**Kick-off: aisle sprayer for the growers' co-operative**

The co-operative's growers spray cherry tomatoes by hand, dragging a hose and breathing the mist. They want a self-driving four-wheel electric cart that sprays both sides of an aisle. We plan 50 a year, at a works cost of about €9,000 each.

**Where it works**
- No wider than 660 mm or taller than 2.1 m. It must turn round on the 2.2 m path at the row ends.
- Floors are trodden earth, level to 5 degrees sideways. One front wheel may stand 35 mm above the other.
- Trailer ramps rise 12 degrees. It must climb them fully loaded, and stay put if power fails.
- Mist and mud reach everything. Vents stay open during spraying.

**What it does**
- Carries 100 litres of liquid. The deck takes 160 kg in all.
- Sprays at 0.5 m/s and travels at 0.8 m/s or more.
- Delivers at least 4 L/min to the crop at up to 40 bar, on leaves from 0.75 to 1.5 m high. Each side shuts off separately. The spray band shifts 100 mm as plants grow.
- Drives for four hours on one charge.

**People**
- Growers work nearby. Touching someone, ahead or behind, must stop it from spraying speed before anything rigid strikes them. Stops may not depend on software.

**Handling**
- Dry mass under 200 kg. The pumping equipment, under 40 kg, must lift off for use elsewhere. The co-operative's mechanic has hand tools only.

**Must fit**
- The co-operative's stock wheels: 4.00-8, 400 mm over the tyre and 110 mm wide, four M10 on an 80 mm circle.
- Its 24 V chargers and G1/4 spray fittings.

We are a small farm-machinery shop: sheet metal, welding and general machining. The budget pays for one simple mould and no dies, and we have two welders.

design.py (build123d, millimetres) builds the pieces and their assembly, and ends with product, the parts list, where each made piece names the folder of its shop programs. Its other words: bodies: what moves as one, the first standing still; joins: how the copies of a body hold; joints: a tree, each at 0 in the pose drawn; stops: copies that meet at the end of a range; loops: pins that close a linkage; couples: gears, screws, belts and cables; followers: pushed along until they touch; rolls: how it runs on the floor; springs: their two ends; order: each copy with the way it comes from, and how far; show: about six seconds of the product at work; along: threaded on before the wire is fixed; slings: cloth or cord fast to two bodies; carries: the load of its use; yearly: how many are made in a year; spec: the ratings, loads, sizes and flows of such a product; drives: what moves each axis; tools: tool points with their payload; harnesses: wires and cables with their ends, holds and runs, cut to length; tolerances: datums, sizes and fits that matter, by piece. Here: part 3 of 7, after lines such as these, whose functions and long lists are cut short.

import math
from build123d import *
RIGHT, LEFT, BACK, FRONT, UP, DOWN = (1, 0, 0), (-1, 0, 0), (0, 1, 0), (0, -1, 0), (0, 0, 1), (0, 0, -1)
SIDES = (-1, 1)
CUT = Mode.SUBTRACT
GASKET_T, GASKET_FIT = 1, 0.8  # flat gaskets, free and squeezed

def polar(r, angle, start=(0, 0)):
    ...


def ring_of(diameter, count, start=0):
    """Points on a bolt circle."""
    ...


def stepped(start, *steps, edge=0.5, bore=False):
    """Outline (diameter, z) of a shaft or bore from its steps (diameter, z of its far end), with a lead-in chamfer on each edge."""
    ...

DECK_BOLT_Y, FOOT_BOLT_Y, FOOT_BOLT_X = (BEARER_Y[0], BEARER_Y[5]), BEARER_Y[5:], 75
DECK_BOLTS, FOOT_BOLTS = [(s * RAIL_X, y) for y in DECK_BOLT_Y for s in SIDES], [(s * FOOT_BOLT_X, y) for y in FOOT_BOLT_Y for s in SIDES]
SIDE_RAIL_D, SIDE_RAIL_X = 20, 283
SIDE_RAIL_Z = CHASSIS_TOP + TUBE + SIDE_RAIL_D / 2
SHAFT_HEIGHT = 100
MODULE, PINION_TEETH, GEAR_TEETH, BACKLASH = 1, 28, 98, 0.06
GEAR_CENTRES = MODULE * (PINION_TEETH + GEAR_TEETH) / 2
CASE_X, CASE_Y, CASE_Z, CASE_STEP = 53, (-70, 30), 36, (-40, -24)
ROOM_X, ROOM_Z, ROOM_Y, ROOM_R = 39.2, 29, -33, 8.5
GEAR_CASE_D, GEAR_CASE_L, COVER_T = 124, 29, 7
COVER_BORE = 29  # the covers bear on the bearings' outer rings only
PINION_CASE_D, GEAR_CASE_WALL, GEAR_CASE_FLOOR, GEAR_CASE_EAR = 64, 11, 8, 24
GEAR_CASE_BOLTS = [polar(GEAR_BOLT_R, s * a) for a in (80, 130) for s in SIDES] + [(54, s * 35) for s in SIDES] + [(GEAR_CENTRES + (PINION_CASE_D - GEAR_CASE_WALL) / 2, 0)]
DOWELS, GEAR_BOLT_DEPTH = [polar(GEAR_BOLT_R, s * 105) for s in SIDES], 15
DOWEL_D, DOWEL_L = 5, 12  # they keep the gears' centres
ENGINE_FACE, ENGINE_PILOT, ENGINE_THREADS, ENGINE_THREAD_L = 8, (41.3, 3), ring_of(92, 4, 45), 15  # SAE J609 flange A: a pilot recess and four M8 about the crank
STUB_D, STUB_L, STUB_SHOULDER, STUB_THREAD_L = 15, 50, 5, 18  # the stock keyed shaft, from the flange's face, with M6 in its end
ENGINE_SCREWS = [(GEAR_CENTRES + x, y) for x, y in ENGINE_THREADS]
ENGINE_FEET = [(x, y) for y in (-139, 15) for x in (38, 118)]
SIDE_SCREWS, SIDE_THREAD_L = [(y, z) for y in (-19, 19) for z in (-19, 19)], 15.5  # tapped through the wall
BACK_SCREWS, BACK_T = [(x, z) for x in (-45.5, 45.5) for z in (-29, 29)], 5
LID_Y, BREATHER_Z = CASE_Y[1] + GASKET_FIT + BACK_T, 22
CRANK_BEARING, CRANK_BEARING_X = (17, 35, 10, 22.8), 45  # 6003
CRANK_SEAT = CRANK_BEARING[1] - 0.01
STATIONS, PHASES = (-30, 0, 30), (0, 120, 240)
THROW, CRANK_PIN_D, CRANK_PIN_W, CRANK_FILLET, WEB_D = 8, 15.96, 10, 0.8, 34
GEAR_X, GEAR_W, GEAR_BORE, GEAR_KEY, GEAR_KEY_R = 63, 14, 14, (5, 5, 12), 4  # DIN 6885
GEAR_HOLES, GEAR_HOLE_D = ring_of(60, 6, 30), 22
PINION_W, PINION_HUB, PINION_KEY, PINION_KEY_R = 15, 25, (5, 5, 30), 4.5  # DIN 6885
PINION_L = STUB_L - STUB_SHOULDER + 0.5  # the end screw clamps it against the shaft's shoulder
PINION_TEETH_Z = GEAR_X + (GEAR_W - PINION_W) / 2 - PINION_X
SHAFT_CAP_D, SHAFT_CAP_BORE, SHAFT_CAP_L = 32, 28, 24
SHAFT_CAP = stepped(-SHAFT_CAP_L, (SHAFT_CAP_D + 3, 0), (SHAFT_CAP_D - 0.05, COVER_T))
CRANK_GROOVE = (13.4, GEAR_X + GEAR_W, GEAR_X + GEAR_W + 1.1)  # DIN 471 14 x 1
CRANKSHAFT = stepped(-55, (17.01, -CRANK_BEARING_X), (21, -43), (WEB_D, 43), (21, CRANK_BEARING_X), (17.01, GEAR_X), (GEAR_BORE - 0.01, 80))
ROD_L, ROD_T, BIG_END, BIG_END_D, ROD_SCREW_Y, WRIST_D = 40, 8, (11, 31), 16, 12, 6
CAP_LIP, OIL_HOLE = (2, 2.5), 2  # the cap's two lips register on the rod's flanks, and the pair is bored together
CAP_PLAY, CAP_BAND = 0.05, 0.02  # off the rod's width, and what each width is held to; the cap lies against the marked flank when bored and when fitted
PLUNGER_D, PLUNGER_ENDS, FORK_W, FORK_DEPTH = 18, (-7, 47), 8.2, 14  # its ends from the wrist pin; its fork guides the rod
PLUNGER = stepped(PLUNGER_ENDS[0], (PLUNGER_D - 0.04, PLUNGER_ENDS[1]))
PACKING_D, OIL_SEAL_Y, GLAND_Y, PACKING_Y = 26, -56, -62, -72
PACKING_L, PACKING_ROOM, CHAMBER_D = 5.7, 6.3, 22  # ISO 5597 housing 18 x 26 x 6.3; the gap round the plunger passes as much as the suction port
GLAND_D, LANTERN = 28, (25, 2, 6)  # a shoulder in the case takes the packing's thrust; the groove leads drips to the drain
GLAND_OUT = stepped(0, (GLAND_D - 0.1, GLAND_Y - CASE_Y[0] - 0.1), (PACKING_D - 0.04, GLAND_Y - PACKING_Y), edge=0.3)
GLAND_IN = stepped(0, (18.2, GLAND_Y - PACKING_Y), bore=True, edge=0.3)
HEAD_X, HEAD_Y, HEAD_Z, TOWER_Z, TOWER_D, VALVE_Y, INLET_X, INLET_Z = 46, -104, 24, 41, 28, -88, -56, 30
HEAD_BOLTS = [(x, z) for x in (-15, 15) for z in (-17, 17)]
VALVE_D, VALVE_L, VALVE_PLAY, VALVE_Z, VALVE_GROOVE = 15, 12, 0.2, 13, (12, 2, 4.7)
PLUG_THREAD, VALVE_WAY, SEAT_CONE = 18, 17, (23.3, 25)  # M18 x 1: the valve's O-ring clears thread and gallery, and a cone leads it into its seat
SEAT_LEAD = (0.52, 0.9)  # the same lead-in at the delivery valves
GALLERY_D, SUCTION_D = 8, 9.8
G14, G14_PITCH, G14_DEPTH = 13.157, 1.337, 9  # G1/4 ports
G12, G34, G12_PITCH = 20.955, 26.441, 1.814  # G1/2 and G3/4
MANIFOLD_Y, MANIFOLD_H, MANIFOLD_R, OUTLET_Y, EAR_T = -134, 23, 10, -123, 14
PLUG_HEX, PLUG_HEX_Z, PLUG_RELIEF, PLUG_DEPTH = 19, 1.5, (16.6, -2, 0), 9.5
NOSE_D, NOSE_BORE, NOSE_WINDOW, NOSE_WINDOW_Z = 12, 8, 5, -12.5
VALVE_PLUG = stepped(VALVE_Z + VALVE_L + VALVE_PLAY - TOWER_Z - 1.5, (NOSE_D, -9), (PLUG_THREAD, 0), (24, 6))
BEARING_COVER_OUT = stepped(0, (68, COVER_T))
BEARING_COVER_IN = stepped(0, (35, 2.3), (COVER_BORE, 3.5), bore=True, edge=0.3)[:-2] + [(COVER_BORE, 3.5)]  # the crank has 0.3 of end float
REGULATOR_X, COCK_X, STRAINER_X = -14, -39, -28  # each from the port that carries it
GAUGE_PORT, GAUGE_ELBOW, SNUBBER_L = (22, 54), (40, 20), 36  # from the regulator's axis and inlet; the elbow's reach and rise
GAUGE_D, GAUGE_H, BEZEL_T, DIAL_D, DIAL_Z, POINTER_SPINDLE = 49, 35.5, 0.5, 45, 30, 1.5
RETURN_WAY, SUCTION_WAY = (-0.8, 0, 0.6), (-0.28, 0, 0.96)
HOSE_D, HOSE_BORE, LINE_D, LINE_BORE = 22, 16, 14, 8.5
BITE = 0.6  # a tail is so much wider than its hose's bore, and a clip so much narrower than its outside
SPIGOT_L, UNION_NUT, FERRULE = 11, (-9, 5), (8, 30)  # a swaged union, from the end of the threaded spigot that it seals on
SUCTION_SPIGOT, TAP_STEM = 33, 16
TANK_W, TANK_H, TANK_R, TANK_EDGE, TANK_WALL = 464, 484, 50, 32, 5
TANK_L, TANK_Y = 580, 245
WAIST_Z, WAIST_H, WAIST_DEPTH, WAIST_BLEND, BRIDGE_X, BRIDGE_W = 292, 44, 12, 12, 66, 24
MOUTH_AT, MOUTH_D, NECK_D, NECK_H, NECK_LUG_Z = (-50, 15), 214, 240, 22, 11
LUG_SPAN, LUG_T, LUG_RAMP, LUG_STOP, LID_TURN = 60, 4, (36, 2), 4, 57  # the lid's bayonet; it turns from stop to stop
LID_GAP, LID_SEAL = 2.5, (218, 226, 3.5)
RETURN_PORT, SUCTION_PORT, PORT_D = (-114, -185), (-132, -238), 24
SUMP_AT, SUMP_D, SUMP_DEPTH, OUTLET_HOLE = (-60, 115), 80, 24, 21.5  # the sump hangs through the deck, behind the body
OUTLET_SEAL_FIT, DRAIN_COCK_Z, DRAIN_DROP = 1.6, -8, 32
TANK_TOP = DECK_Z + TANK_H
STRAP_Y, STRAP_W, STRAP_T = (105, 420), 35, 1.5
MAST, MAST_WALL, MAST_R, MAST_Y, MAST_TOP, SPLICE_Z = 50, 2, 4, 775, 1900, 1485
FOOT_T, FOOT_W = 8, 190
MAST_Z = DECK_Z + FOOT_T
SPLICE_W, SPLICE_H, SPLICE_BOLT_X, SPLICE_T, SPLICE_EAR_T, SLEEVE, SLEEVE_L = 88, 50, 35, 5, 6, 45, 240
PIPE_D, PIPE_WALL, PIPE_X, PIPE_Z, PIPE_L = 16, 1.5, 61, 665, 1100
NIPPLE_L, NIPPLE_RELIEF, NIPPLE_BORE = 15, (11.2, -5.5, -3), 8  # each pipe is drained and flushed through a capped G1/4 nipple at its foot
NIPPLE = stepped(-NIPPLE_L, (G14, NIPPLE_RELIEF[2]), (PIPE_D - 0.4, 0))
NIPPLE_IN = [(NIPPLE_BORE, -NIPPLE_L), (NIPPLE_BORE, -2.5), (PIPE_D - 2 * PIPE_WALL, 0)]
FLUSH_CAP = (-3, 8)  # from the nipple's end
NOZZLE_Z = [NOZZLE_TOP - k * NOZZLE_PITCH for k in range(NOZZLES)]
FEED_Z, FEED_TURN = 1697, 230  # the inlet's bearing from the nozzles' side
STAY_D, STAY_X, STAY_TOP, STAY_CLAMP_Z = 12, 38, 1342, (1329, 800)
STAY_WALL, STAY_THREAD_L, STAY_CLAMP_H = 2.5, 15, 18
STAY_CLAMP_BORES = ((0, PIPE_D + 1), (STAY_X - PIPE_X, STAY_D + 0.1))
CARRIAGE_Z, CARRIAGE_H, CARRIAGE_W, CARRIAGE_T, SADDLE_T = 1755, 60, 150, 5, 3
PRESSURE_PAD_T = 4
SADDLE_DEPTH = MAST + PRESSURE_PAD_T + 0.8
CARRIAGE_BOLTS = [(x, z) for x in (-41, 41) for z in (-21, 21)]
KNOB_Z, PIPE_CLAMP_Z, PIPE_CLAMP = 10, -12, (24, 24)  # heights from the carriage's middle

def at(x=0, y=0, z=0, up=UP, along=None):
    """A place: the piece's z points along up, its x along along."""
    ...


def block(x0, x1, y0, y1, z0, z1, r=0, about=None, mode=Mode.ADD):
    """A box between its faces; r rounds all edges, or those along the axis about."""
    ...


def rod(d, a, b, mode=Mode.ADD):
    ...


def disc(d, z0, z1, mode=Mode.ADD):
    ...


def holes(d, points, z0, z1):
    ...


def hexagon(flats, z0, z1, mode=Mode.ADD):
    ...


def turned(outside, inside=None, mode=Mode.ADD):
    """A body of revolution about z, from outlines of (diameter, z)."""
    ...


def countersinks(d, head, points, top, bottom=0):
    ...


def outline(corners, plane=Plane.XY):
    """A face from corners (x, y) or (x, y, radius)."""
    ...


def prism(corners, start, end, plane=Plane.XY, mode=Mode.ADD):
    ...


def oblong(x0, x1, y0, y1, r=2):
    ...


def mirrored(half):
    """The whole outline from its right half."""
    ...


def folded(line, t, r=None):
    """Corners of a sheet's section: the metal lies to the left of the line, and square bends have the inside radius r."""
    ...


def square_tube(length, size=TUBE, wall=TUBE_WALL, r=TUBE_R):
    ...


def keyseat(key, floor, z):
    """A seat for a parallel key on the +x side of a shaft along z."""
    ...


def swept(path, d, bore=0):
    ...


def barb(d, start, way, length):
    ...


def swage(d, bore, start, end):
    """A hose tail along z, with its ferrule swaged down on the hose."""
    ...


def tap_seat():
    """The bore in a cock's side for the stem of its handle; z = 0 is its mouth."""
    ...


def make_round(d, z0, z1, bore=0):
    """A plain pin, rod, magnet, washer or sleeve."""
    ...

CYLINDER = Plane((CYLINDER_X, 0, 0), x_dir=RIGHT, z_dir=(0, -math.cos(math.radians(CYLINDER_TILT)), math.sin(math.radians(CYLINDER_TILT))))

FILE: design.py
def make_engine_block():
    with BuildPart() as engine:
        block(10, 146, -108, 70, -86, 70, 26, Axis.X)  # crankcase
        block(26, 132, -148, 29, -SHAFT_HEIGHT, -86, 8, Axis.Z)  # feet
        block(52, 104, -135, -90, -86, -56, 5, Axis.Y)  # sump boss
        rod(18, (19, -100, -42), (19, -121, -42))  # oil filler neck
        rod(110, (ENGINE_FACE, 0, 0), (10, 0, 0))
        with Locations(CYLINDER):
            block(-36, 36, -32, 32, 90, 180, 12, Axis.Z)
            for z in range(124, 176, 9):  # cooling fins
                block(-49, 49, -42, 42, z, z + 3, 12, Axis.Z)
            block(-52, 52, -43, 43, 178, 202, 12, Axis.Z)  # head
        rod(26, (30, -150, 70), (30, -150, 106))  # exhaust stub
        with Locations(at(4, -136, 13, FRONT)):  # the air baffle's lug and bolt
            block(-7, 22, -7, 7, -6, 0, 3, Axis.Z)
            hexagon(8, 0, 5)
        holes(8, ENGINE_FEET, -SHAFT_HEIGHT, -74)
        for y, z in ENGINE_THREADS:
            rod(8, (0, y, z), (ENGINE_FACE + ENGINE_THREAD_L, y, z), CUT)
        rod(ENGINE_PILOT[0], (0, 0, 0), (ENGINE_FACE + ENGINE_PILOT[1], 0, 0), CUT)
        rod(20.1, (0, 0, 0), (60, 0, 0), CUT)
        rod(30.1, (19.9, 0, 0), (40.1, 0, 0), CUT)
    return engine.part


def make_engine_shaft():
    """Along z, which points into the engine"""
    tip, shoulder = ENGINE_FACE - STUB_L, ENGINE_FACE - STUB_SHOULDER
    with BuildPart() as shaft:
        turned(stepped(tip, (STUB_D - 0.02, shoulder), (20, 20), (30, 40), (20, 59)))
        tapped(6, (0, 0, tip), UP, STUB_THREAD_L)
        keyseat(PINION_KEY, PINION_KEY_R, shoulder - PINION_L / 2)
    return shaft.part


def make_rocker_cover():
    with BuildPart() as cover:
        prism(mirrored([(46, -42, 9), (51, 41, 12)]), 202, 206, CYLINDER)
        loft([outline(mirrored([(33, -38, 16), (47, 37, 9)]), CYLINDER.offset(206)), outline(mirrored([(27, -32, 14), (38, 0, 5)]), CYLINDER.offset(232))], ruled=True)
        with Locations(CYLINDER):
            block(-16, 22, 30, 50, 206, 240, 8, Axis.Z, CUT)  # notch for the breather
            with Locations((-39, -35), (39, -35)):
                disc(13, 206, 207.5)
                hexagon(10, 206, 212)
    return cover.part


def make_silencer():
    with BuildPart() as guard:
        block(-20, 83, -170, -70, 106, 170, 10)
        holes(7, [(x, -154) for x in range(0, 66, 16)], 166, 170)
        block(-4, 10, -88, -82, 166, 170, 2.5, Axis.Z, CUT)
        block(35, 73, -172, -168, 116, 127, 1.5)  # pressed ledge
        rod(40, (18, -165, 138), (18, -180, 138))  # outlet and its deflector
        rod(24, (18, -150, 138), (18, -180, 138), CUT)
        with Locations(*[(x, 0) for x in (48, 58, 68)]):
            block(-2, 2, -170, -167, 132, 154, mode=CUT)
    return guard.part


def make_air_cleaner():
    with BuildPart() as box:
        block(114, 212, -168, -68, 120, 144, 8)
        block(111, 215, -171, -65, 138, 144, 12, Axis.Z)  # seam of the lid
        block(114, 212, -168, -68, 138, 166, 10)
        block(85, 116, -158, -68, 124, 162, 6)
        block(150, 180, -174, -166, 128, 134, 2)  # catch
        prism([(106, 156), (106, 151), (120, 138), (126, 138), (126, 144), (119, 144)], 152, 171, Plane.XZ)  # the seam climbs to the lid's screw
        with Locations(at(98, -156, 154, FRONT)):
            turned([(11, 0), (11, 4), (7, 6)])
            block(-4, 4, -0.6, 0.6, 4.5, 6, mode=CUT)
    return box.part


def make_fuel_tank():
    with BuildPart() as tank:
        block(-10, 200, -62, 84, 96, 168, 20)
        block(30, 126, -40, 40, 70, 100)  # its stays
        for x, d, top in ((96, 62, 186), (32, 34, 180)):  # filler cap and gauge
            with Locations((x, 0)):
                turned([(d - 10, 160), (d - 10, 171), (d, 171), (d, top - 3), (d - 6, top)])
    return tank.part


def make_fan_cowl():
    with BuildPart() as cowl:
        with Locations(at(146, 0, 0, RIGHT)):
            turned([(188, 0), (188, 50), (170, 64), (146, 64), (140, 86), (120, 92)])
            with PolarLocations(42, 12):
                block(-12, 12, -3, 3, 88, 92, mode=CUT)  # air slots of the recoil starter
        block(162, 208, -140, -64, -24, 120, 8)
        with Locations(at(195, -140, 33, FRONT)):  # cowl screw
            disc(10, 0, 1)
            hexagon(8, 0, 4)
        rod(12, (222, -40, 40), (222, -62, 66))
        rod(18, (222, -84, 52), (222, -44, 86))  # starter grip
    return cowl.part


def make_carburettor():
    with BuildPart() as carburettor:
        rod(26, (108, -178, 58), (134, -166, 58))
        block(128, 160, -178, -144, 40, 78, 5)
        with Locations((144, -160)):
            turned([(10, 2), (10, 8), (30, 8), (35, 14), (35, 42)])  # float bowl
            disc(24, 76, 120)
        block(-10, 108, -220, -100, 0, 120, mode=CUT)
    return carburettor.part


def make_engine_switch():
    with BuildPart() as switch:
        block(118, 146, -130, -108, -48, -8, 6, Axis.Y)
        block(128, 136, -138, -130, -42, -14, 2, Axis.Y)
    return switch.part


def make_oil_cap():
    with BuildPart() as cap:
        rod(26, (19, -121, -42), (19, -135, -42))
        block(16, 22, -145, -135, -53, -31, 2, Axis.Y)
    return cap.part


def make_drain_bolt():
    with BuildPart() as bolt:
        with Locations(at(66, -135, -70, FRONT)):
            disc(18, 0, 2)
            hexagon(12, 2, 8)
    return bolt.part


def make_governor_link():
    with BuildPart() as link:
        block(91, 111, -160, -158, 126, 138, 3, Axis.Y)
        rod(3, (93, -161.5, 122), (101, -161.5, 142))
        with Locations(at(106, -160, 132, FRONT)):
            hexagon(8, 0, 4)
        with Locations(at(97, -160, 132, FRONT)):
            disc(6, 0, 3)
    return link.part


def make_breather_hose():
    with BuildPart() as hose:
        with BuildLine() as path:
            Spline((95, -147, 124), (102, -159, 103), (118, -168, 88), (122, -171, 71), tangents=(DOWN, DOWN))
        swept(path.wire(), 9)
    return hose.part


def make_fuel_hose():
    with BuildPart() as hose:
        with BuildLine() as path:
            FilletPolyline((128, -176.1, 84), (174, -176.1, 84), (174, -140, 84), radius=20)
        swept(path.wire(), 8)
    return hose.part


def make_plug_lead():
    with BuildPart() as lead:
        with BuildLine() as path:
            Spline((-6, -178, 40), (4, -180, -2), (50, -172, -32), (115, -164, -40), (156, -152, -18), tangents=(DOWN, (0.7, 0.2, 0.7)))
        swept(path.wire(), 9)
        block(-16, 4, -188, -168, 36, 66, 6, Axis.X)  # plug cap
    return lead.part


# ---------------------------------------------------------------- Three-plunger pump; case, head and manifold have their origin at the crankshaft's middle

def gear_teeth(teeth, start, width):
    """An involute spur gear with a tooth on +x."""
    pitch, pressure = MODULE * teeth / 2, math.radians(20)
    base, root, tip = pitch * math.cos(pressure), pitch - 1.25 * MODULE, pitch + MODULE

    def flank(r, side, tooth):
        roll = math.acos(min(base / r, 1))
        half = (math.pi * MODULE / 2 - BACKLASH) / (2 * pitch) + math.tan(pressure) - pressure - math.tan(roll) + roll
        turn = 2 * math.pi * tooth / teeth + side * half
        return r * math.cos(turn), r * math.sin(turn)

    low = max(base, root)
    with BuildPart(mode=Mode.PRIVATE) as gear:
        with BuildSketch(Plane.XY.offset(start)):
            with BuildLine():
                for k in range(teeth):
                    for s in SIDES:
                        ThreePointArc(*[flank(r, s, k) for r in (low, pitch, tip)])
                        if root < low:
                            Line(flank(root, s, k), flank(low, s, k))
                    Line(flank(tip, -1, k), flank(tip, 1, k))
                    Line(flank(root, 1, k), flank(root, -1, k + 1))
            make_face()
        extrude(amount=width)
    add(gear.part)


def keyed_bore(d, length, key, floor):
    """A bore with its keyway on +x, for a key whose seat lies at floor."""
    disc(d, 0, length, CUT)
    block(0, floor + key[1] + 0.2, -key[0] / 2, key[0] / 2, 0, length, mode=CUT)


def make_pinion():
    with BuildPart() as pinion:
        gear_teeth(PINION_TEETH, PINION_TEETH_Z, PINION_W)
        disc(PINION_HUB, 0, PINION_L)
        keyed_bore(STUB_D, PINION_L, PINION_KEY, PINION_KEY_R)
    return pinion.part


def make_pump_gear():
    with BuildPart() as gear:
        gear_teeth(GEAR_TEETH, 0, GEAR_W)
        keyed_bore(GEAR_BORE, GEAR_W, GEAR_KEY, GEAR_KEY_R)
        holes(GEAR_HOLE_D, GEAR_HOLES, 0, GEAR_W)
    return gear.part


def gear_case_outline():
    """Round the wheel at the origin and the pinion on +x."""
    big, small = GEAR_CASE_D / 2, PINION_CASE_D / 2
    tangent = math.degrees(math.acos((big - small) / GEAR_CENTRES))
    near, far = [[polar(r, s * tangent, (x, 0)) for s in SIDES] for r, x in ((big, 0), (small, GEAR_CENTRES))]
    with BuildSketch(mode=Mode.PRIVATE) as pear:
        with BuildLine():
            ThreePointArc(near[0], (-big, 0), near[1])
            ThreePointArc(far[0], (GEAR_CENTRES + small, 0), far[1])
            for ends in zip(near, far):
                Line(*ends)
        make_face()
    return pear.sketch


def make_gear_case():
    """Sits in the engine's pilot and is open toward the pump; z runs to the engine, and x from the pump's crank to the engine's."""
    room = GEAR_CASE_L - GEAR_CASE_FLOOR
    ear_x, ear_y = [v + GEAR_CASE_EAR / 2 for v in ENGINE_SCREWS[0]]
    with BuildPart() as case:
        extrude(gear_case_outline(), room, dir=UP)
        with BuildSketch(Plane.XY.offset(room)) as floor:
            add(gear_case_outline())
            add(outline([(0, -ear_y), (ear_x, -ear_y, GEAR_CASE_EAR / 2), (ear_x, ear_y, GEAR_CASE_EAR / 2), (0, ear_y)]))
            fillet(floor.vertices().filter_by(lambda v: v.X < GEAR_CENTRES and abs(abs(v.Y) - ear_y) < 0.01), 20)
        extrude(amount=GEAR_CASE_FLOOR)
        with BuildSketch() as hollow:
            Circle(GEAR_CASE_D / 2 - GEAR_CASE_WALL)
            with Locations((GEAR_CENTRES, 0)):
                Circle(PINION_CASE_D / 2 - GEAR_CASE_WALL)
            with Locations(*ENGINE_SCREWS[1:3]):
                Circle(10.5)
            fillet(hollow.vertices().filter_by(lambda v: abs(v.Y) > 1 and abs(math.hypot(v.X, v.Y) - GEAR_CASE_D / 2 + GEAR_CASE_WALL) < 0.01), 4)
        extrude(amount=room, mode=CUT)
        with Locations((GEAR_CENTRES, 0)):
            disc(ENGINE_PILOT[0] - 0.05, GEAR_CASE_L, GEAR_CASE_L + ENGINE_PILOT[1] - 0.5)
            disc(SHAFT_CAP_BORE, 0, GEAR_CASE_L + ENGINE_PILOT[1], CUT)
        with Locations(at(z=GEAR_CASE_L, up=DOWN)):
            countersinks(9, 18.4, ENGINE_SCREWS, GEAR_CASE_FLOOR)
        for x, y in GEAR_CASE_BOLTS:
            tapped(5, (x, y, 0), UP, GEAR_BOLT_DEPTH)
        holes(DOWEL_D - 0.02, DOWELS, 0, DOWEL_L / 2)
        holes(DOWEL_D - 0.2, DOWELS, 0, DOWEL_L / 2 + 1)
    return case.part


def make_pump_flange():
    """Holds the crankcase's right bearing and shuts the gear case; its axes are the gear case's."""
    with BuildPart() as flange:
        extrude(gear_case_outline(), COVER_T, dir=UP)
        holes(5.5, GEAR_CASE_BOLTS, 0, COVER_T)
        holes(DOWEL_D + 0.02, DOWELS, 0, COVER_T)
        holes(SHAFT_CAP_D, [(GEAR_CENTRES, 0)], 0, COVER_T)
        disc(CRANK_BEARING[1], 0, 2, CUT)
        disc(COVER_BORE, 0, COVER_T, CUT)
        countersinks(5.5, 11.2, SIDE_SCREWS, COVER_T)
    return flange.part


def make_shaft_cap():
    """Is bonded into the pump flange, over the end of the engine's shaft"""
    with BuildPart() as cap:
        turned(SHAFT_CAP)
        disc(SHAFT_CAP_BORE, 2 - SHAFT_CAP_L, COVER_T, CUT)
    return cap.part


def make_crankcase():
    front, back = CASE_Y
    with BuildPart() as case:
        block(-CASE_X, CASE_X, front, back, -CASE_Z, CASE_Z)
        block(-CASE_X, CASE_X, front, CASE_STEP[0], -CASE_Z, CASE_STEP[1], mode=CUT)
        block(-ROOM_X, ROOM_X, ROOM_Y, back, -ROOM_Z, ROOM_Z, ROOM_R, Axis.Y, CUT)
        rod(CRANK_SEAT, (-CASE_X, 0, 0), (CASE_X, 0, 0), CUT)
        for x in STATIONS:
            block(x - 11, x + 11, front + 4, -38, 23, CASE_Z, 4, Axis.Z, CUT)  # windows between the ribs
            rod(PLUNGER_D, (x, front, 0), (x, ROOM_Y, 0), CUT)
            rod(PACKING_D, (x, front, 0), (x, OIL_SEAL_Y, 0), CUT)
            rod(GLAND_D, (x, front, 0), (x, GLAND_Y, 0), CUT)
            rod(3, (x, GLAND_Y - 4, CASE_STEP[1]), (x, GLAND_Y - 4, 0), CUT)  # a worn packing drips here
        for x, z in HEAD_BOLTS:
            tapped(6, (x, front, z), BACK, 14)
        for x, z in BACK_SCREWS:
            tapped(5, (x, back, z), FRONT, 12)
        for s in SIDES:
            for y, z in SIDE_SCREWS:
                tapped(5, (s * CASE_X, y, z), (-s, 0, 0), SIDE_THREAD_L)
    return case.part


def tapped(d, mouth, way, depth):
    """A blind tapped hole, drilled 2 deeper than its thread."""
    core = {4: 3.3, 5: 4.2, 6: 5, G14: 11.8}[d]
    rod(d, mouth, Vector(mouth) + Vector(way) * depth, CUT)
    rod(core, mouth, Vector(mouth) + Vector(way) * (depth + 2.2), CUT)


def make_bearing_cover():
    with BuildPart() as cover:
        turned(BEARING_COVER_OUT, [*BEARING_COVER_IN, (0, BEARING_COVER_IN[-1][1]), (0, COVER_T)])
        countersinks(5.5, 11.2, SIDE_SCREWS, COVER_T)
    return cover.part


def make_case_lid():
    with BuildPart() as lid:
        prism(oblong(-CASE_X + 0.5, CASE_X - 0.5, -CASE_Z, CASE_Z, 3), 0, BACK_T)
        holes(5.5, BACK_SCREWS, 0, BACK_T)
        disc(G14, 0, BACK_T, CUT)  # oil is filled up to this plug
        holes(5, [(0, -BREATHER_Z)], 0, BACK_T)
    return lid.part


def make_breather():
    with BuildPart() as breather:
        turned([(5, -5), (5, 0), (7, 0), (7, 6), (5, 7)])
        hexagon(8, 0, 3.5)
    return breather.part


def make_case_gasket():
    with BuildPart() as gasket:
        prism(oblong(-CASE_X + 0.5, CASE_X - 0.5, -CASE_Z, CASE_Z, 3), 0, GASKET_T)
        prism(oblong(-ROOM_X, ROOM_X, -ROOM_Z, ROOM_Z, ROOM_R), 0, GASKET_T, mode=CUT)
        holes(5.5, BACK_SCREWS, 0, GASKET_T)
    return gasket.part


def crank_pin(phase):
    return THROW * math.cos(math.radians(phase)), THROW * math.sin(math.radians(phase))

def make_crankshaft():
    r, half, root = CRANK_PIN_D / 2, CRANK_PIN_W / 2, CRANK_PIN_D / 2 + CRANK_FILLET
    with BuildPart(mode=Mode.PRIVATE) as pin:  # with a fillet into each web
        with BuildSketch(Plane.XZ):
            add(outline([(0, -half), (root, -half), (root, half), (0, half)]))
            add(outline([(r, -half, CRANK_FILLET), (WEB_D, -half), (WEB_D, half), (r, half, CRANK_FILLET)]), mode=CUT)
        revolve(axis=Axis.Z)
    with BuildPart() as shaft:
        turned(CRANKSHAFT)
        for z, phase in zip(STATIONS, PHASES):
            disc(WEB_D + 1, z - CRANK_PIN_W / 2, z + CRANK_PIN_W / 2, CUT)
            with Locations(crank_pin(phase)):
                add(Pos(Z=z) * pin.part)
        turned([(15, z) for z in CRANK_GROOVE[1:]], [(CRANK_GROOVE[0], z) for z in CRANK_GROOVE[1:]], CUT)
        keyseat(GEAR_KEY, GEAR_KEY_R, GEAR_X + GEAR_W / 2)
    return shaft.part


def make_connecting_rod(bore=BIG_END_D):
    long, half = BIG_END[0], (BIG_END[1] - CAP_PLAY) / 2
    with BuildPart() as link:
        with BuildSketch() as shape:
            add(outline([(0, -half), (long, -half), (long, -3.5, 3.2), (ROD_L, -3.5), (ROD_L, 3.5), (long, 3.5, 3.2), (long, half), (0, half)]))
            with Locations((ROD_L, 0)):
                Circle(6)
            fillet(shape.vertices().filter_by(lambda v: ROD_L - 6 < v.X < ROD_L), 3.2)
            Circle(bore / 2, mode=CUT)
        extrude(amount=ROD_T / 2, both=True)
        holes(WRIST_D + 0.03, [(ROD_L, 0)], -ROD_T, ROD_T)
        rod(OIL_HOLE, (ROD_L, 0, 0), (ROD_L + WRIST_D + 1, 0, 0), CUT)
        for s in SIDES:
            rod(3, (0, s * ROD_SCREW_Y, 0), (long, s * ROD_SCREW_Y, 0), CUT)
    return link.part


def make_rod_cap(bore=BIG_END_D):
    long, half = BIG_END[0], BIG_END[1] / 2
    with BuildPart() as cap:
        prism([(-long, -half - CAP_LIP[0], 2), (CAP_LIP[1], -half - CAP_LIP[0]), (CAP_LIP[1], half + CAP_LIP[0]), (-long, half + CAP_LIP[0], 2)], -ROD_T / 2, ROD_T / 2)
        block(0, CAP_LIP[1], -half, half, -ROD_T, ROD_T, mode=CUT)
        disc(bore, -ROD_T, ROD_T, CUT)
        rod(OIL_HOLE, (0, 0, 0), (-long, 0, 0), CUT)
        for s in SIDES:
            rod(3.2, (0, s * ROD_SCREW_Y, 0), (-long, s * ROD_SCREW_Y, 0), CUT)
    return cap.part


def make_plunger():
    """Along z, with the wrist pin along x through its origin."""
    with BuildPart() as plunger:
        turned(PLUNGER)
        block(-FORK_W / 2, FORK_W / 2, -10, 10, PLUNGER_ENDS[0], PLUNGER_ENDS[0] + FORK_DEPTH, mode=CUT)
        rod(WRIST_D - 0.02, (-10, 0, 0), (10, 0, 0), CUT)
    return plunger.part


def make_packing_gland():
    with BuildPart() as gland:
        turned(GLAND_OUT, GLAND_IN)
        turned([(GLAND_D, z) for z in LANTERN[1:]], [(LANTERN[0], z) for z in LANTERN[1:]], CUT)
        rod(3, (0, 0, 4), (0, -PACKING_D, 4), CUT)
    return gland.part


def make_pump_head():
    rear = CASE_Y[0]
    with BuildPart() as head:
        prism([(INLET_X, HEAD_Y, 5), (HEAD_X, HEAD_Y, 5), (HEAD_X, rear), (INLET_X, rear, 5)], -HEAD_Z, HEAD_Z)
        with BuildSketch(Plane.XY.offset(HEAD_Z)) as towers:
            with Locations(*[(x, VALVE_Y) for x in STATIONS]):
                Circle(TOWER_D / 2)
            with Locations((INLET_X, VALVE_Y)):
                Rectangle(STATIONS[-1] - INLET_X, 19, align=(Align.MIN, Align.CENTER))
            fillet(towers.vertices().filter_by(lambda v: v.X > INLET_X + 1 and abs(v.Y - VALVE_Y) > 1), 5.5)
        extrude(amount=TOWER_Z - HEAD_Z)
        for x in STATIONS:
            rod(PACKING_D, (x, rear, 0), (x, PACKING_Y - PACKING_ROOM, 0), CUT)
            rod(CHAMBER_D, (x, rear, 0), (x, HEAD_Y + 6, 0), CUT)
            rod(GALLERY_D, (x, rear, 0), (x, HEAD_Y, 0), CUT)
            for d, z in ((GALLERY_D, 0), (PLUG_THREAD, TOWER_Z - PLUG_DEPTH)):
                holes(d, [(x, VALVE_Y)], z, TOWER_Z)
            with Locations((x, VALVE_Y)):
                turned([(VALVE_D, VALVE_Z), (VALVE_D, SEAT_CONE[0]), (VALVE_WAY, SEAT_CONE[1]), (VALVE_WAY, TOWER_Z)], mode=CUT)
        rod(SUCTION_D, (INLET_X, VALVE_Y, INLET_Z), (STATIONS[-1], VALVE_Y, INLET_Z), CUT)
        tapped(G14, (INLET_X, VALVE_Y, INLET_Z), RIGHT, G14_DEPTH)
        for x, z in HEAD_BOLTS:
            rod(6.6, (x, rear, z), (x, HEAD_Y, z), CUT)
    return head.part


def make_delivery_manifold():
    half = MANIFOLD_H / 2
    with BuildPart() as manifold:
        prism([(HEAD_Y, -half), (HEAD_Y, half), (MANIFOLD_Y, half, MANIFOLD_R), (MANIFOLD_Y, -half, MANIFOLD_R)], -HEAD_X, HEAD_X, Plane.YZ)
        with BuildSketch(Plane.XZ.offset(-HEAD_Y)) as ears:
            Rectangle(2 * HEAD_X, MANIFOLD_H)
            with Locations(*[(x, 0) for x, z in HEAD_BOLTS if z > 0]):
                SlotCenterToCenter(2 * HEAD_BOLTS[1][1], 13, rotation=90)
            fillet(ears.vertices().filter_by(lambda v: abs(v.X) < HEAD_X - 1 and abs(abs(v.Y) - half) < 0.01), 5.2)
        extrude(amount=EAR_T)
        for x in STATIONS:
            rod(20, (x, HEAD_Y, 0), (x, HEAD_Y - 1.5, 0), CUT)  # for an O-ring 15 x 2
            with Locations(at(x, HEAD_Y, 0, FRONT)):
                turned([(VALVE_D + 2 * SEAT_LEAD[0], 1.5), (VALVE_D, 1.5 + SEAT_LEAD[1]), (VALVE_D, VALVE_L + VALVE_PLAY)], mode=CUT)
            rod(GALLERY_D - 1, (x, HEAD_Y, 0), (x, OUTLET_Y, 0), CUT)
        rod(GALLERY_D, (-HEAD_X, OUTLET_Y, 0), (HEAD_X, OUTLET_Y, 0), CUT)
        for s in SIDES:
            tapped(G14, (s * HEAD_X, OUTLET_Y, 0), (-s, 0, 0), G14_DEPTH)
        for x, z in HEAD_BOLTS:
            rod(6.6, (x, HEAD_Y, z), (x, MANIFOLD_Y, z), CUT)
    return manifold.part


def make_valve_plug():
    """Its hollow nose holds the suction valve down and lets the gallery through, however the thread clocks it."""
    tip = VALVE_PLUG[0][1]
    with BuildPart() as plug:
        turned(VALVE_PLUG)
        turned([(PLUG_THREAD + 1, z) for z in PLUG_RELIEF[1:]], [(PLUG_RELIEF[0], z) for z in PLUG_RELIEF[1:]], CUT)
        with BuildSketch(Plane.XY.offset(PLUG_HEX_Z)):
            Circle(13)
            RegularPolygon(PLUG_HEX / 2, 6, major_radius=False, mode=CUT)
        extrude(amount=6, mode=CUT)
        disc(NOSE_BORE, tip, tip + 8, CUT)
        for x, y in ring_of(16, 4)[:2]:
            rod(NOSE_WINDOW, (-x, -y, NOSE_WINDOW_Z), (x, y, NOSE_WINDOW_Z), CUT)
    return plug.part


def make_check_valve():
    """A cartridge that passes toward +z; its poppet and spring are not drawn"""
    with BuildPart() as valve:
        turned(stepped(0, (VALVE_D - 0.05, VALVE_L)), [(8, 0), (8, 5.7), (12, 5.7), (12, VALVE_L - 1), (8, VALVE_L - 1), (8, VALVE_L)])
        turned([(VALVE_D, z) for z in VALVE_GROOVE[1:]], [(VALVE_GROOVE[0], z) for z in VALVE_GROOVE[1:]], CUT)
    return valve.part


def make_port_plug():
    with BuildPart() as plug:
        disc(G14, -6, 0)
        disc(18, 0, 2)
        hexagon(17, 2, 8)
    return plug.part


def make_regulator():
    """Its origin is the mouth of the manifold's left port."""
    x = REGULATOR_X
    with BuildPart() as body:
        rod(G14, (0, 0, 0), (7, 0, 0))
        rod(22, (0, 0, 0), (2 * x, 0, 0))
        with Locations((x, 0)):
            turned([(20, -9), (23, -6), (23, 88), (30, 96), (30, 116), (34, 120), (34, 126), (24, 126), (24, 165)])
            hexagon(25, 34, 46)
            rod(14, (-18, 0, 104), (18, 0, 104))  # pin of the unloading cam, with a nut at each end
            with Locations(*[at(0, 0, 104, (s, 0, 0), BACK) for s in SIDES]):
                hexagon(13, 18, 23)
                disc(8, 23, 25)
            reach, high = GAUGE_PORT
            rod(19, (0, 0, high), (0, reach, high))  # the gauge's port, drilled down to the inlet
            rod(G14, (0, reach - G14_DEPTH, high), (0, reach, high), CUT)
            rod(4, (0, 7, high), (0, reach, high), CUT)
            holes(3, [(0, 8)], 0, high)
            rod(4, (0, 0, 0), (0, 9, 0), CUT)
            disc(7, 0, 66, CUT)
        barb(HOSE_BORE, (x, 0, 58), RETURN_WAY, 46)
        rod(11, (x, 0, 58), Vector(x, 0, 58) + Vector(RETURN_WAY) * 46, CUT)
        holes(7, [(x, 0)], 0, 62)
        rod(GALLERY_D, (7, 0, 0), (2 * x, 0, 0), CUT)
        rod(G14, (2 * x, 0, 0), (2 * x + G14_DEPTH, 0, 0), CUT)
    return body.part


def make_regulator_knob():
    with BuildPart() as knob:
        turned([(46, 0), (49, 2), (49, 20), (47, 22), (47, 62), (40, 72), (20, 78)], [(24, 0), (24, 45), (0, 45), (0, 78)])
        holes(7, ring_of(50, 10), 26, 78)
        with PolarLocations(24.5, 20):  # ticks of the pressure scale
            block(-0.4, 0.4, -0.4, 0.4, 3, 9, mode=CUT)
    return knob.part


def make_gauge_elbow():
    """Its origin is the mouth of the regulator's gauge port"""
    reach, rise = GAUGE_ELBOW
    with BuildPart() as elbow:
        rod(G14, (0, -7, 0), (0, 0, 0))
        rod(15, (0, 0, 0), (0, reach, 0))
        block(-9, 9, reach - 9, reach + 9, -9, rise, 3, Axis.Z)
        rod(5, (0, -7, 0), (0, reach, 0), CUT)
        holes(6, [(0, reach)], -3, rise)
        holes(G14, [(0, reach)], rise - G14_DEPTH, rise)
    return elbow.part


def make_gauge_snubber():
    """Its orifice keeps the plungers' pulses off the gauge"""
    with BuildPart() as snubber:
        disc(G14, -7, 0)
        hexagon(19, 0, SNUBBER_L)
        disc(G14, SNUBBER_L - G14_DEPTH, SNUBBER_L, CUT)
        disc(1, -7, SNUBBER_L, CUT)
    return snubber.part


def make_gauge():
    """Looks up, close behind the regulator's knob"""
    with BuildPart() as gauge:
        turned([(G14, -7), (G14, 8), (GAUGE_D - 4, 8), (GAUGE_D, 10), (GAUGE_D, GAUGE_H - 1), (GAUGE_D - 2, GAUGE_H)])
        hexagon(14, 0, 8)
        disc(DIAL_D, DIAL_Z, GAUGE_H - BEZEL_T, CUT)
        disc(DIAL_D - 2, DIAL_Z, GAUGE_H, CUT)
        disc(POINTER_SPINDLE, DIAL_Z, DIAL_Z + 2.8)
    return gauge.part


def make_gauge_dial():
    with BuildPart() as dial:
        disc(DIAL_D, 0, 1)
        disc(POINTER_SPINDLE + 0.5, 0, 1, CUT)
        with PolarLocations(DIAL_D / 2, 13, -45, 270, endpoint=True):  # a tick every 5 bar
            block(-6, -1, -0.4, 0.4, 0.6, 1, mode=CUT)
    return dial.part


def make_gauge_pointer():
    with BuildPart() as pointer:
        disc(4, 0.2, 1.8)
        prism([(-6, -1.2), (19, -0.3), (19, 0.3), (-6, 1.2)], 1, 1.6)
        disc(POINTER_SPINDLE, 0, 2, CUT)
    return pointer.part


def make_cock():
    """An angle ball cock; its origin is the mouth of the regulator's outlet."""
    with BuildPart() as cock:
        rod(G14, (0, 0, 0), (7, 0, 0))
        rod(16, (0, 0, 0), (COCK_X, 0, 0))
        block(COCK_X - 11, COCK_X + 11, -11, 11, -14, 16, 4)
        rod(G14, (COCK_X, 0, 0), (COCK_X, 11 + SPIGOT_L, 0))
        rod(7, (7, 0, 0), (COCK_X - 3.5, 0, 0), CUT)
        rod(6, (COCK_X, 0, 0), (COCK_X, 11 + SPIGOT_L, 0), CUT)
        holes(8.1, [(COCK_X, 0)], -14, -6)
        holes(11.1, [(COCK_X, 0)], -8.05, -6)
    return cock.part


def make_cock_lever():
    with BuildPart() as lever:
        turned([(8, -18), (8, -8), (11, -8), (11, -6)])  # its collar keeps the stem in
        with Locations(at(0, 0, -27, FRONT)):
            Torus(9, 2.5)
    return lever.part


SUCTION_MOUTH = Vector(STRAINER_X, 0, -4) + Vector(SUCTION_WAY) * SUCTION_SPIGOT


def make_strainer():
    """Its origin is the mouth of the head's suction port."""
    x = STRAINER_X
    with BuildPart() as head:
        rod(G14, (0, 0, 0), (7, 0, 0))
        rod(19, (0, 0, 0), (x, 0, 0))
        with Locations((x, 0)):
            turned([(36, -34), (36, -18), (32, -16), (32, 8), (24, 13)])
        for d, mode in ((G34, Mode.ADD), (13, CUT)):
            rod(d, (x, 0, -4), SUCTION_MOUTH, mode)
        with Locations(at(x, TAP_STEM + 2, 0, BACK)):  # boss of its shut-off cock
            disc(15, -8, 0)
            tap_seat()
        holes(20, [(x, 0)], -34, 4)
        rod(SUCTION_D - 0.5, (7, 0, 0), (x, 0, 0), CUT)
    return head.part


def make_tap_handle():
    with BuildPart() as handle:
        turned([(11, -5), (11, -3), (8, -3), (8, 6)])
        block(-3, 3, -16, 16, 4, 16, 2)
    return handle.part


def make_strainer_bowl():
    with BuildPart() as bowl:
        turned([(26, -38), (36, -32), (36, 0)], [(0, -38), (0, -34), (28, -30), (28, 0)])
    return bowl.part


# ---------------------------------------------------------------- Tank and hoses

def lid_lugs(outside, inside, high):
    """Four segments of a ring: the bayonet of the tank's lid"""
    with BuildPart(mode=Mode.PRIVATE) as lugs:
        with BuildSketch():
            for turn in (0, 90):
                Rectangle(outside + 2, LUG_SPAN, rotation=turn)
            Circle(outside / 2, mode=Mode.INTERSECT)
            Circle(inside / 2, mode=CUT)
        extrude(amount=high)
    return lugs.part


def neck_lugs():
    """Each lug has a ramp underneath that draws the lid down; the two that face the mould's halves end in a stop"""
    half, reach = LUG_SPAN / 2, NECK_D / 2 + 4
    with BuildPart(mode=Mode.PRIVATE) as lugs:
        add(lid_lugs(2 * reach, NECK_D - 1, LUG_T))
        for turn in range(0, 360, 90):
            prism([(half - LUG_RAMP[0], 0), (half, 0), (half, LUG_RAMP[1])], 0, reach, Plane.YZ.rotated((0, 0, turn)), CUT)
        with BuildSketch(Plane.XY.offset(LUG_T)):
            for s in SIDES:
                with Locations((s * (half + LUG_STOP / 2), s * reach)):
                    Rectangle(LUG_STOP, LUG_SPAN)
            Circle(reach, mode=Mode.INTERSECT)
            Circle((NECK_D - 1) / 2, mode=CUT)
        extrude(amount=-LUG_T - 6)
    return lugs.part


def tank_body(inset=0):
    """The tank's outside, or the face that lies inset within it. z = 0 is its underside."""
    x, y, r = TANK_W / 2 - inset, TANK_L / 2 - inset, TANK_R - inset
    slip = inset * math.tan(math.radians(22.5))
    low, high = WAIST_Z - WAIST_H / 2 - slip, WAIST_Z + WAIST_H / 2 + slip
    with BuildPart(mode=Mode.PRIVATE) as body:
        levels = [(inset, 0), (low, 0), (low + WAIST_DEPTH, WAIST_DEPTH), (high - WAIST_DEPTH, WAIST_DEPTH), (high, 0), (TANK_H - inset, 0)]
        for (z0, a), (z1, b) in zip(levels, levels[1:]):
            with BuildSketch(Plane.XY.offset(z0 if a <= b else z1)):
                RectangleRounded(2 * (x - min(a, b)), 2 * (y - min(a, b)), r - min(a, b))
            extrude(amount=z1 - z0 if a <= b else z0 - z1, taper=45 * (a != b))
        blends = [TANK_EDGE - inset, WAIST_BLEND - inset, WAIST_BLEND + inset]
        for (z, _), radius in zip(levels, blends + blends[::-1]):
            fillet(body.edges().filter_by(Plane.XY).filter_by_position(Axis.Z, z - 0.01, z + 0.01), radius)
        half = BRIDGE_W / 2 - slip
        for sx in SIDES:  # upright ribs bridge the waist on both ends
            for sy in SIDES:
                middle, root = sx * BRIDGE_X, WAIST_DEPTH + 1
                crest = [(middle + s * half, sy * (y - 1.5), WAIST_BLEND - inset) for s in SIDES]
                prism(crest + [(middle - s * (half + root), sy * (y - 1.5 - root)) for s in SIDES], low, high)
        with Locations(MOUTH_AT):
            turned([(NECK_D + 8 - 2 * inset, TANK_H - inset - 1), (NECK_D + 8 - 2 * slip, TANK_H - inset), (NECK_D - 2 * inset, TANK_H + 4 - slip), (NECK_D - 2 * inset, TANK_H + NECK_H - inset)])
        fillet(body.edges().group_by(Axis.Z)[-1], 6 - inset)
        floor, wall = inset - SUMP_DEPTH, SUMP_D / 2 - inset
        sump = outline([(0, floor), (wall, floor, 8 - inset), (wall, inset, 6 + inset), (SUMP_D - 20, inset), (SUMP_D - 20, inset + 1), (0, inset + 1)], Plane.XZ)
        add(Pos(*SUMP_AT) * Solid.revolve(sump, 360, Axis.Z))
        if not inset:
            add(Pos(*MOUTH_AT, TANK_H + NECK_LUG_Z) * neck_lugs())
    return body.part


def make_tank():
    with BuildPart() as tank:
        add(tank_body())
        add(tank_body(TANK_WALL), mode=CUT)
        holes(MOUTH_D, [MOUTH_AT], TANK_H, TANK_H + NECK_H)
        holes(PORT_D, [RETURN_PORT, SUCTION_PORT], TANK_H - 2 * TANK_WALL, TANK_H)
        holes(OUTLET_HOLE, [SUMP_AT], -SUMP_DEPTH, 0)
    return tank.part


def make_tank_lid():
    """z = 0 lies on the neck's rim."""
    with BuildPart() as lid:
        turned([(NECK_D + 16, -17), (NECK_D + 16, LID_GAP), (NECK_D + 10, LID_GAP + 3)], [(NECK_D + 10, -17), (NECK_D + 10, LID_GAP), (3, LID_GAP), (3, LID_GAP + 3)])  # with its vent
        add(Pos(Z=-17) * lid_lugs(NECK_D + 11, NECK_D + 2, 17 - NECK_H + NECK_LUG_Z - 0.05))
        with PolarLocations(NECK_D / 2 + 8, 16):
            block(-2, 3, -5, 5, -17, -1)
    return lid.part


def make_tank_elbow(rise, dip):
    """A hose tail toward +x on a pipe that dips into the tank; z = 0 is the tank's top."""
    with BuildPart() as elbow:
        with BuildLine() as path:
            FilletPolyline((0, 0, -dip), (0, 0, rise), (36, 0, rise), radius=11)
        swept(path.wire(), HOSE_BORE, 12)
        turned([(22, 2), (22, rise - 12)], [(14, 2), (14, rise - 12)])
        with Locations(at(13, 0, rise, RIGHT)):
            turned([(HOSE_BORE + BITE, 0), (HOSE_BORE + BITE, 22)], [(14, 0), (14, 22)])
    return elbow.part


def make_tank_outlet():
    """Is put through the sump from inside; z = 0 is the sump's underside"""
    seat = TANK_WALL + OUTLET_SEAL_FIT
    with BuildPart() as outlet:
        turned([(G12, -18), (G12, seat), (36, seat), (36, seat + 2.5)], [(15, -18), (15, seat + 2.5)])
    return outlet.part


def make_drain_cock():
    """An angle ball cock with its tail toward +y, drawn open; z = 0 is the mouth of its thread"""
    with BuildPart() as cock:
        turned([(26, -DRAIN_DROP - 16), (2 * TAP_STEM, -DRAIN_DROP - 12), (2 * TAP_STEM, -16), (26, -12), (26, 0)])
        hexagon(27, -10, 0)
        barb(HOSE_BORE, (0, 0, -DRAIN_DROP), BACK, 42)
        disc(G12, -11, 0, CUT)
        disc(15, -DRAIN_DROP - 6.5, 0, CUT)
        rod(13, (0, 0, -DRAIN_DROP), (0, 42, -DRAIN_DROP), CUT)
        with Locations(at(-TAP_STEM, 0, -DRAIN_DROP, LEFT)):
            tap_seat()
    return cock.part


def make_hose_union(thread, flats, d, bore):
    """A swivel nut with its sealing washer, on a swaged tail."""
    with BuildPart() as union:
        hexagon(flats, *UNION_NUT)
        disc(d - 2, 0, FERRULE[0])
        swage(d, bore, *FERRULE)
        disc(thread, UNION_NUT[0], 0, CUT)
        disc(bore - 2.5, 0, FERRULE[1], CUT)
    return union.part


STRAP_SPAN = (SIDE_RAIL_X - TANK_W / 2 + TANK_EDGE, TANK_TOP - TANK_EDGE - SIDE_RAIL_Z)  # between the centres of the rail and of the tank's edge
STRAP_LEAN = math.degrees(math.atan2(*STRAP_SPAN) - math.asin((TANK_EDGE - SIDE_RAIL_D / 2) / math.hypot(*STRAP_SPAN)))


def make_strap():
    """Lies over the tank and is looped round both side rails; its origin is on the tank's top."""
    rail = SIDE_RAIL_Z - TANK_TOP
    lean = math.radians(STRAP_LEAN)

    def side(grow):
        r, edge = SIDE_RAIL_D / 2 + grow, TANK_EDGE + grow
        return [(SIDE_RAIL_X + r * math.cos(lean), rail + r * math.sin(lean)), (TANK_W / 2 - TANK_EDGE + edge * math.tan(math.pi / 4 - lean / 2), grow, edge)]

    with BuildPart() as strap:
        prism(mirrored(side(STRAP_T)) + mirrored(side(0))[::-1], -STRAP_W / 2, STRAP_W / 2)
        with Locations(*[(s * SIDE_RAIL_X, rail) for s in SIDES]):
            disc(SIDE_RAIL_D + 2 * STRAP_T + 0.4, -STRAP_W / 2, STRAP_W / 2)
            disc(SIDE_RAIL_D + 0.04, -STRAP_W / 2, STRAP_W / 2, CUT)
    return strap.part


def make_ratchet():
    """z = 0 lies on the webbing, which runs along y."""
    with BuildPart() as ratchet:
        prism([(-70, 0), (120, 0), (120, 8), (20, 24, 20), (-5, 42, 6), (-30, 18, 10), (-70, 12)], -22, 22, Plane.YZ)
    return ratchet.part


def make_hose(course, d, bore):
    """A hose with a straight end on each tail; its origin is its first point."""
    points = [Vector(p) - Vector(course[0]) for p in course]
    with BuildPart() as hose:
        with BuildLine() as path:
            first, last = Line(*points[:2]), Line(*points[-2:])
            Spline(*points[1:-1], tangents=(first % 1, last % 0), tangent_scalars=(1, 1))
        for run in path.edges():
            swept(run, d, bore)
    return hose.part


def make_hose_clip(d):
    """An ear clip, pinched shut."""
    d -= BITE
    with BuildPart() as clip:
        disc(d + 1.4, -3.5, 3.5)
        block(-3, 3, 0, d / 2 + 3, -3.5, 3.5)
        disc(d, -3.5, 3.5, CUT)
        block(-2.3, 2.3, 0, d / 2 + 2.3, -3.5, 3.5, mode=CUT)
    return clip.part


def make_cable_tie(loop, head, tail):
    """A tie round the corners of loop, with its head at one of them and its tail toward -x."""
    x, y = head
    with BuildPart() as tie:
        with BuildSketch():
            add(outline(loop))
            offset(amount=1.4)
            add(outline(loop), mode=CUT)
        extrude(amount=3.5, both=True)
        block(x - tail, x - 0.5, y - 0.7, y + 0.7, -3.5, 3.5)
        block(x - 7, x - 0.5, y - 3, y + 3, -4.5, 4.5)
    return tie.part


# ---------------------------------------------------------------- Mast

def make_mast_foot():
    with BuildPart() as foot:
        prism(oblong(-FOOT_W / 2, FOOT_W / 2, FOOT_BOLT_Y[0] - MAST_Y - 16, FOOT_BOLT_Y[1] - MAST_Y + 13, 10), 0, FOOT_T)
        holes(9, [(x, y - MAST_Y) for x, y in FOOT_BOLTS], 0, FOOT_T)
        with Locations(at(z=FOOT_T, up=DOWN)):
            countersinks(8.4, 18.4, [(s * STAY_X, 0) for s in SIDES], FOOT_T)
        disc(10, 0, FOOT_T, CUT)  # vents the post
    return foot.part


def make_mast_gusset():
    with BuildPart() as gusset:
        prism([(0, 0), (0, 130), (-10, 130), (-70, 10), (-70, 0)], 0, FOOT_T)
    return gusset.part


def make_lower_post():
    with BuildPart() as post:
        square_tube(SPLICE_Z - MAST_Z, MAST, MAST_WALL, MAST_R)
    return post.part


def make_upper_post():
    with BuildPart() as post:
        square_tube(MAST_TOP - SPLICE_Z, MAST, MAST_WALL, MAST_R)
    return post.part


def make_post_sleeve():
    with BuildPart() as sleeve:
        square_tube(SLEEVE_L, SLEEVE, MAST_WALL, MAST_R)
    return sleeve.part


def make_splice_ear():
    with BuildPart() as ear:
        prism(oblong(-SPLICE_W / 2, SPLICE_W / 2, -11, 11, 4), 0, SPLICE_EAR_T)
        holes(6, [(s * SPLICE_BOLT_X, 0) for s in SIDES], 0, SPLICE_EAR_T)
    return ear.part


SPLICE_BOLTS = [(sx * SPLICE_BOLT_X, sz * (SPLICE_H / 2 - 11)) for sz in SIDES for sx in SIDES]


def make_splice_plate():
    with BuildPart() as plate:
        prism(oblong(-SPLICE_W / 2, SPLICE_W / 2, -SPLICE_H / 2, SPLICE_H / 2, 4), 0, SPLICE_T)
        holes(6.6, SPLICE_BOLTS, 0, SPLICE_T)
    return plate.part


def make_post_plug():
    with BuildPart() as plug:
        half, inner = MAST / 2, MAST / 2 - MAST_WALL
        block(-half, half, -half, half, 0, 5, MAST_R, Axis.Z)
        block(0.8 - inner, inner - 0.8, 0.8 - inner, inner - 0.8, -17, 0, 3, Axis.Z)
        with Locations(*[(0, 0, z) for z in (-15, -10, -5)]):  # ribs, tight in the tube
            block(-inner - 0.03, inner + 0.03, -inner - 0.03, inner + 0.03, 0, 2, 3, Axis.Z)
        block(2 - inner, inner - 2, 2 - inner, inner - 2, -17, 0, mode=CUT)
    return plug.part


def make_carriage_saddle():
    """Wraps the post's front and sides; z = 0 is the post's back."""
    half, deep = MAST / 2 + 0.5, SADDLE_DEPTH
    with BuildPart() as saddle:
        prism(folded([(-48, 0), (-half, 0), (-half, deep), (half, deep), (half, 0), (48, 0)], SADDLE_T), -CARRIAGE_H / 2, CARRIAGE_H / 2, Plane.XZ)
        holes(5.5, CARRIAGE_BOLTS, 0, SADDLE_T)
        holes(9, [(0, KNOB_Z)], deep, deep + SADDLE_T)
    return saddle.part


def make_pressure_pad():
    """Spreads the knob's force to the post's corners; its ears lie above and below the saddle"""
    half, ear, neck = MAST / 2 - 0.8, MAST / 2 + SADDLE_T, CARRIAGE_H / 2 + 0.4
    with BuildPart() as pad:
        prism(mirrored([(ear, -neck - 4, 1), (ear, -neck), (half, -neck), (half, neck), (ear, neck), (ear, neck + 4, 1)]), 0, PRESSURE_PAD_T)
    return pad.part


def make_carriage_plate():
    with BuildPart() as plate:
        top = PIPE_CLAMP_Z + PIPE_CLAMP[1] / 2
        prism(mirrored([(CARRIAGE_W / 2, -CARRIAGE_H / 2, 4), (CARRIAGE_W / 2, top, 4), (48, top, 3), (48, CARRIAGE_H / 2, 4)]), 0, CARRIAGE_T)
        holes(5, CARRIAGE_BOLTS, 0, CARRIAGE_T)
        holes(5.5, [(s * PIPE_X, PIPE_CLAMP_Z) for s in SIDES], 0, CARRIAGE_T)
    return plate.part


def make_pipe_clamp():
    """The pipe runs along z; +y lies on the carriage plate."""
    half, high = PIPE_CLAMP[0] / 2, PIPE_CLAMP[1] / 2
    with BuildPart() as clamp:
        prism([(-half, -half, 6), (half + 3, -half, 6), (half + 3, MAST / 2), (-half, MAST / 2)], -high, high)
        disc(PIPE_D + 0.1, -high, high, CUT)
        rod(6, (0, 0, 0), (half + 3, 0, 0), CUT)
        tapped(5, (0, MAST / 2, 0), FRONT, 11)
    return clamp.part


def make_stay_clamp():
    """Is fast to a stay, and guides the nozzle pipe that slides through its origin."""
    apart, high = PIPE_X - STAY_X, STAY_CLAMP_H / 2
    with BuildPart() as clamp:
        prism(oblong(-apart - 10, 12, -12, 13, 8), -high, high)
        for x, d in STAY_CLAMP_BORES:
            holes(d, [(x, 0)], -high, high)
        rod(5, (-apart, 0, 0), (-apart, 13, 0), CUT)
    return clamp.part


def make_stay():
    half = (STAY_TOP - MAST_Z) / 2
    with BuildPart() as stay:
        add(make_round(STAY_D, -half, half, STAY_D - 2 * STAY_WALL))
        disc(8, -half, STAY_THREAD_L - half, CUT)
    return stay.part


FEED_WAY = (math.cos(math.radians(FEED_TURN)), math.sin(math.radians(FEED_TURN)), 0)
PIPE_MIDDLE = PIPE_Z + PIPE_L / 2


def make_nozzle_pipe():
    with BuildPart() as pipe:
        add(make_round(PIPE_D, -PIPE_L / 2, PIPE_L / 2, PIPE_D - 2 * PIPE_WALL))
        for z in NOZZLE_Z:
            rod(5, (0, 0, z - PIPE_MIDDLE), (PIPE_D, 0, z - PIPE_MIDDLE), CUT)
        with Locations((0, 0, FEED_Z - PIPE_MIDDLE)):
            rod(6, (0, 0, 0), Vector(FEED_WAY) * PIPE_D, CUT)
    return pipe.part


def make_pipe_end():
    return make_round(PIPE_D - 0.4, 0, 2)


def make_flush_nipple():
    """Is welded to the pipe's foot at z = 0; its cone leaves no ledge for sediment"""
    with BuildPart() as nipple:
        turned(NIPPLE, NIPPLE_IN)
        turned([(PIPE_D, z) for z in NIPPLE_RELIEF[1:]], [(NIPPLE_RELIEF[0], z) for z in NIPPLE_RELIEF[1:]], CUT)
    return nipple.part


def make_flush_cap():
    with BuildPart() as cap:
        hexagon(17, *FLUSH_CAP)
        disc(G14, 0, FLUSH_CAP[1], CUT)
    return cap.part


def saddle_clip():
    """The clip of a nozzle body or hose inlet, round the pipe."""
    turned(stepped(-12, (28, 12), edge=3))
    block(-5, 5, 10, 20, -7, 7, 2)


def make_nozzle_body():
    """It sprays toward +x; the anti-drip valve hangs below."""
    with BuildPart() as body:
        saddle_clip()
        with Locations(at(0, 0, 0, RIGHT)):
            turned([(16, 9), (16, 34), (22, 34), (22, 47), (19, 49)])
            holes(2.4, ring_of(23, 10), 36, 49)
        with Locations((23, 0)):
            turned([(16, -25), (19, -23), (19, -13), (14, -13), (14, 10), (10, 13)])
            holes(2.4, ring_of(20, 8), -25, -14)
        disc(PIPE_D, -12, 12, CUT)
        rod(5, (0, 0, 0), (49, 0, 0), CUT)
        rod(11, (44, 0, 0), (48, 0, 0), CUT)
        rod(8.2, (44, 0, 0), (49, 0, 0), CUT)  # the cap's lip holds the tip
    return body.part


def make_nozzle_tip():
    with BuildPart() as tip:
        turned([(11, 0), (11, 4), (8, 4), (7, 6)], [(5, 0), (1.2, 4), (1.2, 6)])
    return tip.part
